**Kick-off: small breather for distribution transformers**

Our transformer customers need a silica gel breather for oil-filled units up to about 300 kVA. As the oil warms and cools, the conservator breathes through a vent pipe, and damp or dusty air spoils the oil. Plan for 20,000 a year.

**Duty**
- The transformer holds 450 litres of mineral oil, which changes temperature by up to 20 K an hour.
- The charge is one standard 250 g pack of indicating gel: crystals of 3 to 6 mm, 0.70 to 0.75 kg per litre as poured. Its colour must be readable from any side.
- Incoming air must lose its dust before it reaches the gel. At rest the gel must be shut off from outside air. Breathing must start below 0.3 kPa in either direction.
- The body must hold 10 kPa in the leak test.

**Fit**
- It hangs from a vertical pipe with a G1/2 male thread, 12 to 14 mm long, sealed with tape.
- It may be at most 185 mm high and 100 mm across as shipped, closures included.
- It may weigh at most 700 g as shipped, with gel.

**Site and service**
- It lives outdoors in sun and rain, at -10 to +40 °C, for ten years.
- Whatever catches the dust must be cleaned from a ladder without tools, with a release force of no more than 30 N. Transformer oil is always at hand on site.
- The gel is changed with ordinary hand tools.
- The gel must still be dry after six months in a store.

**Cost**

The works cost must not exceed 9 euros, gel included. Processes and suppliers are open.

---

I start with the air, because it sets the passages. Mineral oil swells by about 0.00075 per kelvin, so 450 l × 0.00075 × 20 K/h gives 6.8 litres an hour, or 1.9 ml/s. Through 50 mm² that is under 40 mm/s. Flow resistance hardly matters, and I take 50 mm² as the least passage anywhere. The hard figure is the 0.3 kPa at which breathing must start.

**Shutting the gel off without a valve**

Two rubber flaps would be the obvious answer. On a 15 mm flap, though, 0.3 kPa gives only 0.05 N, and a dusty flap can stick harder than that. An oil trap has nothing to stick, it washes out the dust, and the crew already carries the oil. So a dip tube hangs from the chamber into a cup of oil.

The dip tube is 35 mm outside and 31.5 mm in bore at its lip. The oil mark stands 4.5 mm above the lip. To draw air in, the oil outside falls 4.5 mm and the oil inside rises about 8 mm. That is about 12 mm of head, or 0.1 kPa. Outward it takes about 7 mm, a little over 0.06 kPa. The lifted oil stays some 13 mm below the lower screen. The lip is 11 mm above the flat of the cup's floor, and about 7.5 mm above it where the floor rises at the back, which leaves room for sludge.

**Room for 250 g**

At 0.70 kg per litre the gel fills 357 cm³. A tube of 65 mm with 2 mm walls would need a chamber about 128 mm high, and the whole breather would then be about 198 mm, over the limit. A tube of 85 mm is short enough, but its caps would be about 97 mm across, which leaves almost nothing of the 100 mm and adds metal. I take 75 mm outside, 71 mm inside and 91 mm long. Between the cap floors the chamber is 96.5 mm high, which leaves about 368 cm³ after the metal inside it. The loosest gel comes to about 3 mm from the lower cap's floor. That is about level with the tube's end, so it must be shaken down before the cap goes on.

The tube is UV-stabilised polycarbonate, sawn from extruded stock, with both ends faced and chamfered. Glass would be heavier and would not survive a knock from a ladder. A moulded jar would need a tool that the cost target can do without.

**One screw down the middle**

Something must squeeze the tube between two caps. Tie rods outside the 87 mm caps, with 9 mm lugs, would make it 105 mm across and would stand in front of the gel. One stud through the gel stays inside 100 mm, hides nothing, and needs no seal because both its ends lie in the air path.

I don't want the fitter's torque to decide the squeeze on the gaskets. The stud therefore has shoulders 90 mm apart. Its hexagon clamps the upper screen against the top cap's hub. The nut draws the bottom cap up until its hub and the lower screen meet the other shoulder. Each 3.5 mm gasket flange is then squeezed by 0.75 mm, or 21%, and further torque goes into metal. I estimate 750 N through the tube. Its section is 459 mm², so it carries 1.6 MPa. The leak test pushes with only 0.01 MPa × 4,418 mm² = 44 N.

The gaskets are nitrile of L section. The flange seals and the collar centres the tube in the cap's rim. One moulding serves both ends, and so does one screen: 0.5 mm stainless steel with 72 holes of 1.5 mm, too small for 3 mm crystals.

The stud is cold headed, because closed dies set the shoulder length without turning. It is zinc plated.

**The caps**

They carry a constant clamp load and a taped pipe thread for ten years in the sun. Plastic would creep under that. Zinc would cast well, but the two caps would gain over 200 g and take the breather past 700 g. So they are aluminium A380, pressure die cast and powder coated. At 20,000 a year the dies pay, because spokes, air windows, dip tube, lugs and cup seat all come out of them. The floors are 3 mm thick and the rims about 2.2 mm, with draft on their sides.

Only what must be true is machined: the G1/2 port and its face, the M6 hole and two pivot holes. The port is threaded 15 mm deep in a bore 18 mm deep, so a 14 mm pipe end doesn't bottom. The tightest place in the top cap is the throat around the hub, with about 69 mm² between its four spokes.

**A cup that comes off on a ladder**

A screwed cup would need a thread machined in the casting, and would have to be turned while full of oil. I use a bail of spring strip that swings under the cup. The cup then moves straight up and down.

The cup is clear polycarbonate, injection moulded with 2 mm walls. Its rim enters a groove and skirt 3 mm deep. Seven notches in the rim, 65 mm² in all, let the air in, and matching flutes in the skirt lead up to them. The skirt sheds the rain.

The bail is 5 × 0.8 mm hard stainless strip. Its hump clicks into the mouth of a hollow post in the cup's floor and presses up with about 12 N. Cup and oil weigh about half a newton. The pivots sit 3 mm behind the middle, so the shut bail leans 4.5° past centre.

On a flat floor the heel would stand about 39 mm from the pivots, while the hump stands 28.7 mm from them. The strip could not stretch that far. So the back of the floor is an arc of 31 mm radius about the pivots, and the bail gives only 2.3 mm. I estimate 690 MPa in the strip and about 20 N at the thumb. A key lets the cup home only with this ramp at the back and the level arrows in front.

**Dry until it is hung**

A red polypropylene plug closes the port. It has a 24 mm hexagon and a slot, so a spanner, coin or screwdriver turns it. The pipe takes its place, so it can't be left in. A plug in the dip tube could be, and would then block the breathing, so that pressure could build up in the transformer. The dip tube therefore stays open, and the whole unit goes into a heat-sealed bag of aluminium foil laminate, which is opened only when the breather is hung. This bag may cost more than a plain one. It isn't in the model yet, and its size and laminate must be settled before release. The bag, gel, M6 nut, plain washer and spring washer are bought.

**Assembly**

The body is built upside down. The upper screen goes on the top cap, then the stud, a gasket and the tube. The gel is poured in and shaken level. The lower screen, second gasket, bottom cap, washers and nut follow, and the body is leak tested. Then come the bail, dry cup and transit plug, and the whole unit is sealed in its foil bag.

**Check against the memo**

- Gel charge: met, 368 cm³ for at most 357 cm³, but the loosest gel leaves little room to spare at the tube's end.
- Colour from any side: met. About 80 mm of tube shows between the gaskets, all round.
- Dust: to be tested. All incoming air passes through the oil.
- Shut at rest: met once the cup is filled to its mark, with 4.5 mm of oil over the lip.
- Breathing below 0.3 kPa: met by calculation, about 0.1 kPa in and 0.06 to 0.07 kPa out.
- Air at 20 K an hour: met. The least passage is about 65 mm², so the air moves at about 30 mm/s.
- 10 kPa: to be tested. Normal scatter in the sizes keeps the squeeze at 16 to 27%. If every size went the wrong way it could fall to about 10%.
- Pipe: met, with 15 mm of G1/2 thread for the pipe's 12 to 14 mm.
- Size: met before bagging, about 167 mm high with the plug and 90 mm across the bail's tips, against 185 and 100 mm. The foil bag must fold down within these limits.
- Mass: met, about 600 g of the 700 g allowed.
- Cleaning without tools at 30 N: no tools are needed. The force, estimated at 14 to 25 N, is to be tested.
- Gel change with hand tools: met, with a 10 mm socket up the dip tube.
- Ten years at -10 to +40 °C: to be tested, above all the gaskets' set and the polycarbonate in oil and sun.
- Six months in store: to be tested in the foil bag, which the bail's tips must not pierce.
- 9 euros: not costed, so not shown. The works cost must be added up from quotes for the made and bought parts, the dies' share and the assembly time before release. The single stud, the sawn tube, the shared gasket and screen, and the caps cast nearly complete help to keep it down.

Some weak spots stay open. There is no filling plug, so the breather must come off the pipe and be turned over to change the gel, and I must ask the buyer whether that will do. The fitter must support the cup while releasing the bail. The open bail stays up only by the friction of its shoulders on the lugs. If a trial on a ladder shows that one hand can't manage both, the skirt needs a catch that holds the cup, and the lugs a notch that holds the bail.

design.py (build123d, millimetres) builds the pieces and their assembly, and ends with product, the parts list, where each made piece names the folder of its shop programs. Its other words: bodies: what moves as one, the first standing still; joints: a tree, each at 0 in the pose drawn; after: joints that move first; holds_by: the pair that keeps a setting, or hand, or load; flexible: thin and springy; stops: copies that meet at the end of a range; order: each copy with the way it comes from, and how far; show: about six seconds of the product at work; stands: false if it is held, hung or bolted down; mounted: what a wall, door or bench holds; comes_out: pulls right out; bends: pressed aside as the other moves; part_of: the larger machine; yearly: how many are made in a year; spec: the ratings, loads, sizes and flows of such a product; aside: pushed off its place meanwhile; tools: tool points with their payload; fills: oil, gas, sand, potting or vacuum in a vessel, not drawn.

FILE: design.py
"""Silica gel breather, 0.25 kg, for the G1/2 vent pipe of an oil-filled transformer."""
import random
from math import cos, radians, sin, sqrt, tan

from build123d import *


# Both caps: a dish with its outer face on z = 0
CAP_D, RIM_H, RIM_WALL, RIM_R, EDGE_R = 87, 8.5, 2.2, 1.5, 0.6
CAP_FLOOR = 3
DRAFT, CORE_DRAFT = 2, 3
CAST_R = 1
SPOKE_W, WINDOW_R = 2.5, 0.8  # four spokes carry each hub, and the air passes between them

# Top cap
BOSS_D, BOSS_H, BOSS_ROOT_R, BOSS_DRAFT = 29.5, 20, 2, 1.5
PORT_D, PORT_PITCH, PORT_DRILL = 20.955, 1.814, 19.1  # ISO 228 G1/2, for the vent pipe
PORT_THREAD, PORT_DEPTH, PORT_EDGE, THROAT_D = 15, 18, 0.4, 17
TOP_HUB_D, TOP_HUB_DROP, SEAT_WALL = 12, 6, 2  # stud hub and ring seat of the upper screen
RELIEF_D, RELIEF_H = 6.5, 1.5  # clears the run-out of the stud's thread

# Bottom cap
DIP_D, DIP_L, DIP_DRAFT = 35, 23.5, 1
DIP_BORE = 31.5  # at the lip
HUB_D, HUB_DROP, HUB_HOLE = 14, 3.5, 6.6
RECESS_D, RECESS_H = 38.5, 0.5  # takes the lower screen wherever it lies on the stud
LUG_X, LUG_T, LUG_W, LUG_L, LUG_R, LUG_DRAFT = 38.5, 4.5, 13, 11, 1.5, 4
PIVOT_DROP, PIVOT_Y, PIVOT_D = 6, 3, 2.5  # behind the middle: the bail shuts past centre and opens clear of the cup
GROOVE_D, GROOVE_W, GROOVE_H, GROOVE_RAMP = 60.2, 3, 1, 2  # the cup's rim seats in this groove
SKIRT_D, SKIRT_H, SKIRT_DRAFT = 67, 2, 5  # holds the rim sideways and sheds rain
FLUTE_D, FLUTE_R = 7, 28.4  # a flute in the skirt leads air up to each notch of the rim
KEY_W, KEY_H, KEY_FLANK = 10, 2, 60  # turns the cup's ramp toward the open bail

# Gel tube, gaskets and gel
TUBE_D, TUBE_WALL, TUBE_L, TUBE_EDGE = 75, 2, 91, 0.3
GASKET_D, GASKET_H, GASKET_R = 81.2, 7.5, 1.2  # its collar centres the tube unstretched, in a coated rim of 81.9 to 82.4
GASKET_BORE, GASKET_T, SQUEEZE = 68, 3.5, 0.75  # the tube's end sinks 21% into the flange
BED_D, GRAIN, GRAINS_ROUND, GRAIN_LAYERS = 66.5, 4.5, 34, 17
HEADROOM = 4.5  # keeps the shaken charge clear of the tube's end and the stud's shoulder
PORE_D, PORE_R, PORES = 4, 11, 8

# Screens
SCREEN_D, SCREEN_T, SCREEN_BORE, MESH_D = 36, 0.5, 6.4, 1.5
MESH_RINGS = [(8.4, 18), (11, 24), (13.6, 30)]  # radius and number of holes

# Stud, ISO 4032 nut, ISO 7089 washer and DIN 127 B spring washer, all M6
# The stud's hexagon locks it in the top cap and clamps the upper screen. The nut draws the bottom cap and the
# lower screen up to its other shoulder, so the length between the shoulders sets the gaskets' squeeze
STUD_D, STUD_PITCH, STUD_BLANK, STUD_BODY_D, STUD_CORNERS = 6, 1, 5.35, 9, 11
STUD_UPPER, STUD_LOWER, STUD_RUNOUT = 12, 17, 1.5  # the threaded ends
NUT_AF, NUT_H = 10, 5.2
WASHER_D, WASHER_BORE, WASHER_T = 12, 6.4, 1.6
SPRING_D, SPRING_BORE, SPRING_T, SPRING_SPLIT = 11.8, 6.8, 1.6, 0.35

# Transit plug
PLUG_AF, PLUG_HEAD, PLUG_TURN = 24, 4.5, 6
SLOT_W, SLOT_H, SLOT_DRAFT = 3.5, 2, 10
PLUG_L, PLUG_BORE, PLUG_ROOF, PLUG_LEAD = 10, 16.5, 3.2, 1
MOULD_DRAFT, MOULD_R = 1.5, 0.5

# Oil cup: its underside is on z = 0. Filled to the marks it holds 30 ml and covers the dip tube's lip by 4.5,
# so that air bubbles in at about 0.11 kPa and out at about 0.07 kPa.
CUP_D, CUP_FOOT_D, CUP_H, CUP_WALL, CUP_R = 59.5, 56.5, 37.5, 2, 2.5
WAIST_D, WAIST_Z, STEP_W, STEP_H = 57.5, 14.5, 0.5, 1.5
LIP_H, KEY_PLAY = 2.5, 0.5  # the tapered lip that enters the skirt
NOTCH_ANGLES, NOTCH_W, NOTCH_H = range(45, 360, 45), 5, 2  # air inlets in the rim, 65 mm2 in all
POST_D, POST_DRAFT = 16, 6  # hollow post; the bail's hump clicks into its mouth
POST_H, DIMPLE_D, DIMPLE_H = 13, 4, 1.2  # the dimple is where the sprue is drilled out
RAMP_R = 31  # the back of the floor rises on this radius about the bail's pivots
FOOT_R, FOOT_T, FOOT_H, TAB_W = 25.2, 1.4, 2, 22  # a foot ring in three parts: the tab, and two that stop the shut bail
STOP_Y, STOP_L = -2.5, 10
PIP_D, PIP_X, PIP_Y, PIP_DRAFT = 3, 11, 10.5, 15  # rear feet, which the low parts of the bail pass under
MARK_Z, MARK_FROM, MARK_TO, MARK_W, MARK_HEAD, MARK_DEPTH = 17.5, 12, 19.5, 0.8, 3, 0.2

# Bail: a spring strip, sized on its middle plane, with its two tongues on the x axis
STRIP_W, STRIP_T, TONGUE_W, TONGUE_L = 5, 0.8, 2, 7
BEND_R = 4.5 * STRIP_T  # the tightest bend that hard strip takes
BAIL_W, BAIL_TIPS, BAR_SLOPE = 66, 90, 4
HUMP_R, HUMP_ANGLE, FLANK_L = 10, 40, 1
BAIL_BENDS = [(HUMP_R, -HUMP_ANGLE), (BEND_R, HUMP_ANGLE + BAR_SLOPE), (BEND_R, 90 - BAR_SLOPE), (BEND_R, -90)]  # from the middle out
HUMP_DROP = 28.7
BAIL_LEAN = 4.5  # past centre when shut
# Unloaded, each bend is so many degrees further. The bail presses the cup home with 12 N and springs its shoulders out
# against the lugs when open. The ramp stretches it 2.3 more, to 690 MPa, so a thumb needs about 20 N
BAIL_FREE = (2, -3, -2, 1)

# Service: the bail is swung back and the cup lowered
BAIL_SWING, CUP_DROP, PLUG_OUT = 97, 50, 8 * 360

# Heights in the product
CUP_Z = 3
BOTTOM_Z = CUP_Z + CUP_H - GROOVE_H
PIVOT_Z = BOTTOM_Z - PIVOT_DROP
TONGUE_SAG = (sqrt(PIVOT_D ** 2 - TONGUE_W ** 2) - STRIP_T) / 2
FLOOR_Z = BOTTOM_Z + CAP_FLOOR
TUBE_Z = FLOOR_Z + GASKET_T - SQUEEZE
CHAMBER_H = TUBE_L + 2 * (GASKET_T - SQUEEZE)
ROOF_Z = FLOOR_Z + CHAMBER_H
TOP_Z = ROOF_Z + CAP_FLOOR
PORT_Z = TOP_Z + BOSS_H
UPPER_SCREEN_Z = ROOF_Z - TOP_HUB_DROP - SCREEN_T
STUD_L = UPPER_SCREEN_Z - FLOOR_Z
WASHER_Z = BOTTOM_Z - HUB_DROP - WASHER_T

ON_PLANE = (Align.CENTER, Align.CENTER, Align.MIN)
UNDER_PLANE = (Align.CENTER, Align.CENTER, Align.MAX)


def lean(height, angle):
    return height * tan(radians(angle))


def corners(sketch, *points):
    return [sketch.vertices().sort_by_distance((*p, 0))[0] for p in points]


def dish():
    """Floor and rim of a cap, open toward +z."""
    outer, inner = CAP_D / 2, CAP_D / 2 - RIM_WALL
    heel, root = (outer - lean(RIM_H, DRAFT), 0), (inner - lean(RIM_H - CAP_FLOOR, CORE_DRAFT), CAP_FLOOR)
    with BuildPart() as part:
        with BuildSketch(Plane.XZ) as section:
            Polygon((0, 0), heel, (outer, RIM_H), (inner, RIM_H), root, (0, CAP_FLOOR), align=None)
            fillet(corners(section, (inner, RIM_H)), EDGE_R)  # leads the gasket in
            fillet(corners(section, heel), RIM_R)
            fillet(corners(section, root), CAST_R)
        revolve(axis=Axis.Z)
    return part.part


def windows(hub_d, lower_d, upper_d, z, height):
    """The air passages between the spokes of a hub, narrowing upward from z."""
    draft = lean(height, DRAFT)
    with BuildPart() as passages:
        with Locations((0, 0, z)):
            Cone(lower_d / 2, upper_d / 2, height, align=ON_PLANE)
            Cone(hub_d / 2, hub_d / 2 + draft, height, align=ON_PLANE, mode=Mode.SUBTRACT)
        with BuildSketch(Plane.XZ, Plane.YZ):
            with Locations((0, z + height / 2)):
                Trapezoid(SPOKE_W + 2 * draft, height, 90 - DRAFT, rotation=180)
        extrude(amount=lower_d, both=True, mode=Mode.SUBTRACT)
        fillet(passages.edges().filter_by_position(Axis.Z, z + 1, z + height - 1), WINDOW_R)
    return passages.part


def make_top_cap():
    hub_top, hub_end = BOSS_H - PORT_DEPTH, -CAP_FLOOR - TOP_HUB_DROP
    with BuildPart() as cap:
        add(dish(), rotation=(180, 0, 0))
        fillet(cap.edges().filter_by(GeomType.CIRCLE).sort_by(SortBy.RADIUS)[-1], EDGE_R)
        with BuildSketch(Plane.XZ) as section:  # pipe boss above, screen seat below
            boss_root, boss_edge = (BOSS_D / 2 + lean(BOSS_H, BOSS_DRAFT), 0), (BOSS_D / 2, BOSS_H)
            seat_root = (SCREEN_D / 2 + lean(TOP_HUB_DROP, CORE_DRAFT), -CAP_FLOOR)
            Polygon((0, hub_end), (SCREEN_D / 2, hub_end), seat_root, (TUBE_D / 2, -CAP_FLOOR), (TUBE_D / 2, 0),
                    boss_root, boss_edge, (0, BOSS_H), align=None)
            fillet(corners(section, boss_edge, seat_root), CAST_R)
            fillet(corners(section, boss_root), BOSS_ROOT_R)
        revolve(axis=Axis.Z)
        add(windows(TOP_HUB_D, SCREEN_D - 2 * SEAT_WALL, THROAT_D, hub_end, hub_top - hub_end), mode=Mode.SUBTRACT)
        with Locations((0, 0, BOSS_H)):
            Hole(PORT_DRILL / 2, PORT_DEPTH)
            CounterSinkHole(PORT_D / 2, PORT_D / 2 + PORT_EDGE, PORT_THREAD, 90)
        with Locations(Location((0, 0, hub_end), (180, 0, 0))):
            CounterBoreHole(STUD_D / 2, RELIEF_D / 2, RELIEF_H)
    return cap.part


def make_bottom_cap(drilled=True):
    seat_z = CAP_FLOOR - RECESS_H
    hub_h = HUB_DROP + seat_z
    throat = DIP_BORE / 2 - lean(DIP_L - HUB_DROP, DRAFT)
    with BuildPart() as cap:
        add(dish())
        with BuildSketch(Plane.XZ) as section:  # dip tube
            root = (DIP_D / 2 + lean(DIP_L, DIP_DRAFT), 0)
            Polygon((0, -HUB_DROP), (throat, -HUB_DROP), (DIP_BORE / 2, -DIP_L), (DIP_D / 2, -DIP_L), root,
                    (CUP_D / 2, 0), (0, seat_z), align=None)
            fillet(corners(section, root), CAST_R)
        revolve(axis=Axis.Z)
        with BuildSketch() as lugs:
            Circle(LUG_X + LUG_T)
            Rectangle(CAP_D, LUG_W, mode=Mode.INTERSECT)
            Rectangle(2 * LUG_X, CAP_D, mode=Mode.SUBTRACT)
            fillet(lugs.vertices(), LUG_R)
        extrude(amount=-LUG_L, taper=LUG_DRAFT)
        extrude(lugs.sketch, amount=RIM_R)
        with BuildSketch(Plane.XZ) as groove:
            land, wall = GROOVE_D / 2 - GROOVE_W, (GROOVE_D / 2 + lean(GROOVE_H, SKIRT_DRAFT), 0)
            Polygon((land - GROOVE_RAMP, 0), wall, (GROOVE_D / 2, GROOVE_H), (land, GROOVE_H), align=None)
            fillet(groove.vertices().group_by(Axis.Y)[-1], EDGE_R)
        revolve(axis=Axis.Z, mode=Mode.SUBTRACT)
        with BuildSketch(Plane.XZ) as skirt:
            edge = (GROOVE_D / 2 + lean(GROOVE_H + SKIRT_H, SKIRT_DRAFT), -SKIRT_H), (SKIRT_D / 2, -SKIRT_H)
            Polygon(wall, *edge, (SKIRT_D / 2 + lean(SKIRT_H, SKIRT_DRAFT), 0), align=None)
            fillet(corners(skirt, *edge), EDGE_R)
        revolve(axis=Axis.Z)
        with BuildSketch(Plane.XY.offset(-SKIRT_H)):  # flutes
            with Locations([Rot(0, 0, angle) * Pos(0, -FLUTE_R) for angle in NOTCH_ANGLES]):
                Circle(FLUTE_D / 2)
        extrude(amount=SKIRT_H + GROOVE_H, taper=SKIRT_DRAFT, mode=Mode.SUBTRACT)
        with BuildSketch(Plane.XZ.offset(land)):  # key
            with Locations((0, GROOVE_H - KEY_H / 2)):
                Trapezoid(KEY_W, KEY_H, KEY_FLANK, rotation=180)
        extrude(amount=GROOVE_W + EDGE_R)
        with Locations((0, 0, seat_z)):
            Cylinder(RECESS_D / 2, RECESS_H, align=ON_PLANE, mode=Mode.SUBTRACT)
        add(windows(HUB_D, 2 * throat, 2 * (throat - lean(hub_h, CORE_DRAFT)), -HUB_DROP, hub_h), mode=Mode.SUBTRACT)
        with BuildSketch(Plane.XY.offset(-HUB_DROP)):
            Circle(HUB_HOLE / 2 + lean(hub_h, CORE_DRAFT))
        extrude(amount=hub_h, taper=CORE_DRAFT, mode=Mode.SUBTRACT)
        if drilled:
            with Locations((-LUG_X, PIVOT_Y, -PIVOT_DROP), (LUG_X, PIVOT_Y, -PIVOT_DROP)):
                Cylinder(PIVOT_D / 2, LUG_W, rotation=(0, 90, 0), mode=Mode.SUBTRACT)
    return cap.part


def make_gel_tube():
    with BuildPart() as tube:
        Cylinder(TUBE_D / 2, TUBE_L, align=ON_PLANE)
        Hole(TUBE_D / 2 - TUBE_WALL)
        chamfer(tube.edges().filter_by(GeomType.CIRCLE).group_by(SortBy.RADIUS)[-1], TUBE_EDGE)
    return tube.part


def make_gasket():
    bore, collar, outer = GASKET_BORE / 2, TUBE_D / 2, GASKET_D / 2
    with BuildPart() as gasket:
        with BuildSketch(Plane.XZ) as section:
            rounded = (outer, 0), (outer, GASKET_H), (collar, GASKET_H)
            Polygon((bore, 0), *rounded, (collar, GASKET_T), (bore, GASKET_T), align=None)
            fillet(corners(section, *rounded), GASKET_R)
        revolve(axis=Axis.Z)
    return gasket.part


def mesh_holes():
    return [place for radius, count in MESH_RINGS for place in PolarLocations(radius, count)]


def make_screen():
    holes = mesh_holes()
    with BuildPart() as screen:
        with BuildSketch():
            Circle(SCREEN_D / 2)
            Circle(SCREEN_BORE / 2, mode=Mode.SUBTRACT)
            with Locations(holes):
                Circle(MESH_D / 2, mode=Mode.SUBTRACT)
        extrude(amount=SCREEN_T)
    return screen.part


def make_transit_plug():
    with BuildPart() as plug:
        Cylinder(PORT_D / 2, PLUG_L, align=UNDER_PLANE)
        chamfer(plug.edges().sort_by(Axis.Z)[0], PLUG_LEAD)
        with BuildSketch():
            RegularPolygon(PLUG_AF / 2, 6, major_radius=False)
        extrude(amount=PLUG_HEAD, taper=MOULD_DRAFT)
        fillet(plug.edges().filter_by(GeomType.CIRCLE).sort_by(Axis.Z)[-1], MOULD_R)
        with BuildSketch(Plane.XZ) as slot:
            with Locations((0, PLUG_HEAD - SLOT_H / 2)):
                Trapezoid(SLOT_W, SLOT_H, 90 - SLOT_DRAFT, rotation=180)
            fillet(slot.vertices().group_by(Axis.Y)[0], MOULD_R)
        extrude(amount=PLUG_AF, both=True, mode=Mode.SUBTRACT)
        with BuildSketch(Plane.XY.offset(-PLUG_L)):
            Circle(PLUG_BORE / 2)
        extrude(amount=PLUG_L + PLUG_HEAD - PLUG_ROOF, taper=MOULD_DRAFT, mode=Mode.SUBTRACT)
        fillet(plug.edges(Select.LAST).sort_by(Axis.Z)[-1], CAST_R)
    return plug.part


def level_marks():
    """Two arrows in the front of the cup's wall, at the height to which it is filled."""
    with BuildPart() as marks:
        with BuildSketch(Plane.XZ):
            with Locations((MARK_FROM, MARK_Z)):
                Rectangle(MARK_TO - MARK_FROM - MARK_HEAD, MARK_W, align=(Align.MIN, Align.CENTER))
            with Locations((MARK_TO, MARK_Z)):
                Polygon((0, 0), (-MARK_HEAD, MARK_HEAD / 2), (-MARK_HEAD, -MARK_HEAD / 2), align=None)
            mirror(about=Plane.YZ)
        extrude(amount=CUP_D / 2)
        with Locations((0, 0, WAIST_Z)):
            Cone(WAIST_D / 2 + STEP_W - MARK_DEPTH, CUP_D / 2 - MARK_DEPTH, CUP_H - WAIST_Z, align=ON_PLANE, mode=Mode.SUBTRACT)
    return marks.part


def cup_body(inset, heel_r):
    """The cup's outside, or with an inset the room in it, without the post."""
    top = CUP_D / 2 - inset
    with BuildPart() as body:
        with BuildSketch(Plane.XZ):
            lip = (top, CUP_H) if inset else (top - lean(LIP_H, SKIRT_DRAFT), CUP_H)
            Polygon((0, inset), (CUP_FOOT_D / 2 - inset, inset), (WAIST_D / 2 - inset, WAIST_Z),
                    (WAIST_D / 2 + STEP_W - inset, WAIST_Z + STEP_H), (top, CUP_H - LIP_H), lip, (0, CUP_H), align=None)
        revolve(axis=Axis.Z)
        with BuildSketch(Plane.YZ):  # ramp
            with Locations((PIVOT_Y, PIVOT_Z - CUP_Z)):
                Rectangle(CUP_D, CUP_D, align=(Align.MIN, Align.MAX))
                Circle(RAMP_R - inset, mode=Mode.SUBTRACT)
        extrude(amount=CUP_D, both=True, mode=Mode.SUBTRACT)
        side = body.faces().filter_by(GeomType.CONE).sort_by(Axis.Z)[0]
        fillet([edge for edge in side.edges() if edge.bounding_box().min.Z < WAIST_Z / 2], heel_r)
    return body.part


def make_oil_cup():
    post, bore, roof = POST_D / 2, POST_D / 2 - CUP_WALL, POST_H - CUP_WALL
    post_root, post_top = (post, CUP_WALL), (post - lean(POST_H, POST_DRAFT), POST_H)
    mouth, bore_top = (bore, 0), (bore - lean(POST_H, POST_DRAFT), roof)
    with BuildPart() as cup:
        add(cup_body(0, CUP_R))
        fillet(cup.edges().sort_by(Axis.Z)[-1], MOULD_R)
        with BuildSketch(Plane.XY.offset(CUP_WALL)):  # rear feet
            with Locations((-PIP_X, PIP_Y), (PIP_X, PIP_Y)):
                Circle(PIP_D / 2 + lean(CUP_WALL, PIP_DRAFT))
        extrude(amount=-CUP_WALL - FOOT_H, taper=PIP_DRAFT)
        fillet(cup.edges(Select.LAST).filter_by(GeomType.LINE, reverse=True).filter_by(lambda edge: edge.length < 4 * PIP_D), MOULD_R)
        with BuildSketch() as ring:
            Rectangle(TAB_W, CUP_D, align=(Align.CENTER, Align.MAX))
            with Locations((0, STOP_Y)):
                Rectangle(CUP_D, STOP_L, align=(Align.CENTER, Align.MAX))
            Circle(FOOT_R, mode=Mode.INTERSECT)
            Circle(FOOT_R - FOOT_T, mode=Mode.SUBTRACT)
            fillet(ring.vertices(), MOULD_R)
        extrude(amount=-FOOT_H, taper=MOULD_DRAFT)
        fillet(cup.edges(Select.LAST).group_by(Axis.Z)[-1], MOULD_R)
        add(cup_body(CUP_WALL, CUP_WALL / 2), mode=Mode.SUBTRACT)
        with BuildSketch(Plane.XZ) as section:  # post
            Polygon((0, CUP_WALL / 2), (post + CUP_WALL, CUP_WALL), post_root, post_top, (0, POST_H + DIMPLE_H), align=None)
            fillet(corners(section, post_top), CUP_R)
            fillet(corners(section, post_root), CUP_WALL / 2)
        revolve(axis=Axis.Z)
        with BuildSketch(Plane.XZ) as hollow:
            Polygon((0, -FOOT_H), (post, 0), mouth, bore_top, (DIMPLE_D / 2, roof), (0, roof + DIMPLE_H), align=None)
            fillet(corners(hollow, mouth, bore_top), CUP_WALL / 2)
        revolve(axis=Axis.Z, mode=Mode.SUBTRACT)
        with BuildSketch(*[Plane.XZ.rotated((0, 0, angle)) for angle in NOTCH_ANGLES]) as notch:
            with Locations((0, CUP_H - NOTCH_H / 2)):
                Trapezoid(NOTCH_W, NOTCH_H, 90 - SLOT_DRAFT, rotation=180)
            fillet(notch.vertices().group_by(Axis.Y)[0], MOULD_R)
        with BuildSketch(Plane.XZ) as keyway:
            with Locations((0, CUP_H - LIP_H / 2)):
                Trapezoid(KEY_W + 2 * KEY_PLAY, LIP_H, KEY_FLANK, rotation=180)
            fillet(keyway.vertices().group_by(Axis.Y)[0], MOULD_R)
        extrude(amount=CUP_D, mode=Mode.SUBTRACT)
        add(level_marks(), mode=Mode.SUBTRACT)
    return cup.part


def bail_runs():
    """Lengths of the bail's straights: bar, leg and pivot arm."""
    hump, slope = radians(HUMP_ANGLE), radians(BAR_SLOPE)
    bar = (BAIL_W / 2 - BEND_R - (HUMP_R + BEND_R) * sin(hump) - FLANK_L * cos(hump)) / cos(slope)
    leg = HUMP_DROP + (HUMP_R + BEND_R) * (1 - cos(hump)) + FLANK_L * sin(hump) - bar * sin(slope) - 2 * BEND_R
    return bar, leg, (BAIL_TIPS - BAIL_W) / 2 - BEND_R


def make_bail():
    with BuildPart() as bail:
        with BuildLine() as path:
            at, heading = (0, -HUMP_DROP), 0
            for (radius, angle), run in zip(BAIL_BENDS, (FLANK_L, *bail_runs())):
                bend = JernArc(at, Vector(1, 0).rotate(Axis.Z, heading), radius, angle)
                heading += angle
                at = PolarLine(bend @ 1, run, heading) @ 1
        with BuildSketch(Plane.YZ):
            with Locations((0, -HUMP_DROP)):
                Rectangle(STRIP_W, STRIP_T)
        sweep(path=Plane.XZ * path.wire())
        with BuildSketch() as plan:  # tongue
            Rectangle(BAIL_TIPS - 2 * TONGUE_L, STRIP_W)
            Rectangle(BAIL_TIPS, TONGUE_W)
            fillet(plan.vertices(), STRIP_T / 2)
        extrude(amount=BAIL_W, both=True, mode=Mode.INTERSECT)
        mirror(about=Plane.YZ)
    return bail.part


def make_silica_gel():
    chance, wall = random.Random(1), TUBE_D / 2 - TUBE_WALL
    reach = GRAIN * sqrt(3) / 2
    first = GASKET_T + reach
    pitch = (CHAMBER_H - HEADROOM - reach - first) / (GRAIN_LAYERS - 1)
    places = [Rot(0, 0, (k + layer / 2 + chance.uniform(0, 0.3)) * 360 / GRAINS_ROUND)
              * Pos(wall - reach, 0, first + layer * pitch) * Rot(*chance.sample(range(360), 3))
              for layer in range(GRAIN_LAYERS) for k in range(GRAINS_ROUND)]
    with BuildPart() as gel:
        with BuildSketch():
            RegularPolygon(BED_D / 2, GRAINS_ROUND)
        extrude(amount=CHAMBER_H - HEADROOM)
        with Locations((0, 0, CHAMBER_H)):
            Hole(SCREEN_D / 2 + SEAT_WALL, TOP_HUB_DROP + SCREEN_T)
        Hole(WASHER_D / 2)
        with PolarLocations(PORE_R, PORES, 180 / PORES):
            Hole(PORE_D / 2)
        with Locations(places):
            Box(GRAIN, GRAIN, GRAIN)
    return gel.part


def make_stud():
    """Its lower shoulder is on z = 0."""
    with BuildPart() as stud:
        Cylinder(STUD_BODY_D / 2, STUD_L, align=ON_PLANE)
        with BuildSketch(Plane.XY.offset(STUD_L)):
            RegularPolygon(NUT_AF / 2, 6, major_radius=False)
            Circle(STUD_CORNERS / 2, mode=Mode.INTERSECT)
        extrude(amount=-NUT_H)
        for shoulder, length in ((Pos(0, 0, STUD_L), STUD_UPPER), (Rot(180, 0, 0), STUD_LOWER)):
            with Locations(shoulder):
                Cylinder(STUD_BLANK / 2, STUD_RUNOUT, align=ON_PLANE)
                with Locations((0, 0, STUD_RUNOUT)):
                    Cylinder(STUD_D / 2, length - STUD_RUNOUT, align=ON_PLANE)
    return stud.part


def make_nut():
    with BuildPart() as nut:
        with BuildSketch():
            RegularPolygon(NUT_AF / 2, 6, major_radius=False)
        extrude(amount=NUT_H)
        Hole(STUD_D / 2)
    return nut.part


def make_washer():
    with BuildPart() as washer:
        Cylinder(WASHER_D / 2, WASHER_T, align=ON_PLANE)
        Hole(WASHER_BORE / 2)
    return washer.part


def make_spring_washer():
    with BuildPart() as washer:
        Cylinder(SPRING_D / 2, SPRING_T, align=ON_PLANE)
        Hole(SPRING_BORE / 2)
        with Locations(Location((SPRING_D / 2, 0, SPRING_T / 2), (30, 0, 0))):
            Box(SPRING_D / 2, SPRING_SPLIT, 4 * SPRING_T, mode=Mode.SUBTRACT)
    return washer.part


if __name__ == "__main__":
    gasket, screen = make_gasket(), make_screen()
    assembly = Compound(children=[
        Location((0, 0, TOP_Z)) * make_top_cap(),  # Top cap-1
        Location((0, 0, PORT_Z), (0, 0, PLUG_TURN)) * make_transit_plug(),  # Transit plug-1
        Location((0, 0, FLOOR_Z)) * make_stud(),  # Stud-1
        Location((0, 0, UPPER_SCREEN_Z)) * screen,  # Screen-1
        Location((0, 0, ROOF_Z), (180, 0, 0)) * gasket,  # Gasket-1
        Location((0, 0, TUBE_Z)) * make_gel_tube(),  # Gel tube-1
        Location((0, 0, FLOOR_Z)) * make_silica_gel(),  # Silica gel-1
        Location((0, 0, FLOOR_Z)) * gasket,  # Gasket-2
        Location((0, 0, FLOOR_Z - RECESS_H)) * screen,  # Screen-2
        Location((0, 0, BOTTOM_Z)) * make_bottom_cap(),  # Bottom cap-1
        Location((0, 0, WASHER_Z)) * make_washer(),  # Washer-1
        Location((0, 0, WASHER_Z - SPRING_T)) * make_spring_washer(),  # Spring washer-1
        Location((0, 0, WASHER_Z - SPRING_T - NUT_H)) * make_nut(),  # Nut-1
        Location((0, 0, CUP_Z)) * make_oil_cup(),  # Oil cup-1
        Location((0, PIVOT_Y, PIVOT_Z - TONGUE_SAG), (-BAIL_LEAN, 0, 0)) * make_bail(),  # Bail-1
    ])

BELOW, ABOVE = [0, 0, -1], [0, 0, 1]
product = {
    "name": "Transformer silica gel breather, 0.25 kg, G1/2",
    "yearly": 20000,
    "pieces": {
        "Top cap": {"folder": "top_cap", "material": "aluminium A380", "finish": "#5f7b76 paint", "threads": [
            {"male": False, "d": PORT_D, "pitch": PORT_PITCH, "from": [0, 0, BOSS_H], "to": [0, 0, BOSS_H - PORT_THREAD]},
            {"male": False, "d": STUD_D, "pitch": STUD_PITCH, "from": [0, 0, BOSS_H - PORT_DEPTH], "to": [0, 0, -CAP_FLOOR - TOP_HUB_DROP]}]},
        "Bottom cap": {"folder": "bottom_cap", "material": "aluminium A380", "finish": "#5f7b76 paint"},
        "Gel tube": {"folder": "gel_tube", "material": "PC", "finish": "clear"},
        "Gasket": {"folder": "gasket", "material": "rubber NBR", "finish": "black rubber"},
        "Screen": {"folder": "screen", "material": "stainless steel 304", "finish": "stainless steel"},
        "Oil cup": {"folder": "oil_cup", "material": "PC", "finish": "clear"},
        "Bail": {"folder": "bail", "material": "stainless spring steel 301", "finish": "blackened steel", "flexible": True},
        "Transit plug": {"folder": "transit_plug", "material": "PP", "finish": "#c01c12 plastic", "threads": [
            {"male": True, "d": PORT_D, "pitch": PORT_PITCH, "from": [0, 0, 0], "to": [0, 0, -PLUG_L]}]},
        "Stud": {"folder": "stud", "material": "cold-heading steel C10C", "finish": "zinc steel", "threads": [
            {"male": True, "d": STUD_D, "pitch": STUD_PITCH, "from": [0, 0, STUD_L + STUD_RUNOUT], "to": [0, 0, STUD_L + STUD_UPPER]},
            {"male": True, "d": STUD_D, "pitch": STUD_PITCH, "from": [0, 0, -STUD_LOWER], "to": [0, 0, -STUD_RUNOUT]}]},
        "Silica gel": {"bought": "blue indicating silica gel, crystals 3 to 6 mm, 250 g", "material": "silica gel",
                       "finish": "#0e1a66 plastic", "grams": 250},
        "Nut": {"bought": "ISO4032 M6"},
        "Washer": {"bought": "ISO7089 M6"},
        "Spring washer": {"bought": "spring lock washer M6, DIN 127 B, 6.1 x 11.8 x 1.6", "material": "zinc steel",
                          "finish": "zinc steel", "grams": 0.855},
    },
    "bodies": {"body": ["Top cap-1"], "plug": ["Transit plug-1"], "bail": ["Bail-1"], "cup": ["Oil cup-1"]},
    "joints": [
        {"name": "plug", "type": "screw", "on": "body", "moves": "plug", "at": [0, 0, PORT_Z], "axis": ABOVE,
         "pitch": PORT_PITCH, "range": [0, PLUG_OUT], "comes_out": True},
        # Shut, the bail is caught in the cup's post; open, its shoulders spring against the lugs and their friction keeps it up.
        {"name": "bail", "type": "hinge", "on": "body", "moves": "bail", "at": [0, PIVOT_Y, PIVOT_Z], "axis": [1, 0, 0],
         "range": [0, BAIL_SWING], "holds_by": ["Bail-1", "Bottom cap-1"]},
        {"name": "cup", "type": "slide", "on": "body", "moves": "cup", "at": [0, 0, CUP_Z + CUP_H], "axis": BELOW,
         "range": [0, CUP_DROP], "comes_out": True, "after": {"bail": BAIL_SWING}, "holds_by": ["Bail-1", "Oil cup-1"]},
    ],
    "stops": [
        {"joint": "plug", "at": 0, "between": ["Transit plug-1", "Top cap-1"]},
        {"joint": "bail", "at": 0, "between": ["Bail-1", "Oil cup-1"]},
        {"joint": "bail", "at": BAIL_SWING, "between": ["Bail-1", "Bottom cap-1"]},
        {"joint": "cup", "at": 0, "between": ["Oil cup-1", "Bottom cap-1"]},
    ],
    "bends": [["Bail-1", "Oil cup-1"]],
    "order": [  # the body is built and filled upside down
        {"put": ["Top cap-1"]},
        {"put": ["Screen-1"], "from": BELOW, "travel": 15},
        {"put": ["Stud-1"], "from": BELOW, "travel": 15},
        {"put": ["Gasket-1"], "from": BELOW, "travel": 120},
        {"put": ["Gel tube-1"], "from": BELOW, "travel": 120},
        {"put": ["Silica gel-1"], "from": BELOW, "travel": 120},  # poured and shaken level
        {"put": ["Screen-2"], "from": BELOW, "travel": 30},  # lies on the stud's shoulder, clear of the gel
        {"put": ["Gasket-2"], "from": BELOW, "travel": 30},
        {"put": ["Bottom cap-1"], "from": BELOW, "travel": 30},
        {"put": ["Washer-1"], "from": BELOW, "travel": 30},
        {"put": ["Spring washer-1"], "from": BELOW, "travel": 30},
        {"put": ["Nut-1"], "from": BELOW, "travel": 30},
        {"put": ["Bail-1"], "from": BELOW, "travel": 30},  # pinched, and its tongues let out into the lugs
        {"put": ["Oil cup-1"], "from": BELOW, "travel": 40, "aside": {"Bail-1": [0, BAIL_W / 2, 0]}},  # the bail is swung back
        {"put": ["Transit plug-1"], "from": ABOVE, "travel": 15},
    ],
    "show": [
        {"move": {"plug": PLUG_OUT}, "seconds": 1.6},
        {"move": {"bail": BAIL_SWING}, "seconds": 0.8},
        {"move": {"cup": CUP_DROP}, "seconds": 1},
        {"move": {"cup": 0}, "seconds": 1},
        {"move": {"bail": 0}, "seconds": 0.8},
    ],
    "fills": [{"in": "Oil cup-1", "of": "mineral oil", "litres": 0.03}],  # added on site; it leaves the works dry
    "stands": False,
    "mounted": ["Top cap-1"],  # on the vent pipe, which takes the plug's place
    "part_of": "oil-filled transformer",
    "spec": {
        "size": [BAIL_TIPS, CAP_D, PORT_Z + PLUG_HEAD], "grams": 600,
        "mates": [["Top cap-1", "G1/2"]],
        "swap": {"pull": BELOW, "grip": "Oil cup-1", "release": "bail", "live": False, "tools": False},
        "loads": [{"in": "Gel tube-1", "bar": 0.1}],
        # In service the air flows both ways, and the oil shuts this path at rest
        "flows": [{"of": "air", "bar": 0.003, "in": [CUP_D / 2 + 1, 0, BOTTOM_Z - SKIRT_H / 2],
                   "out": [0, 0, PORT_Z - PORT_THREAD], "open": {"plug": PLUG_OUT}}],
    },
}
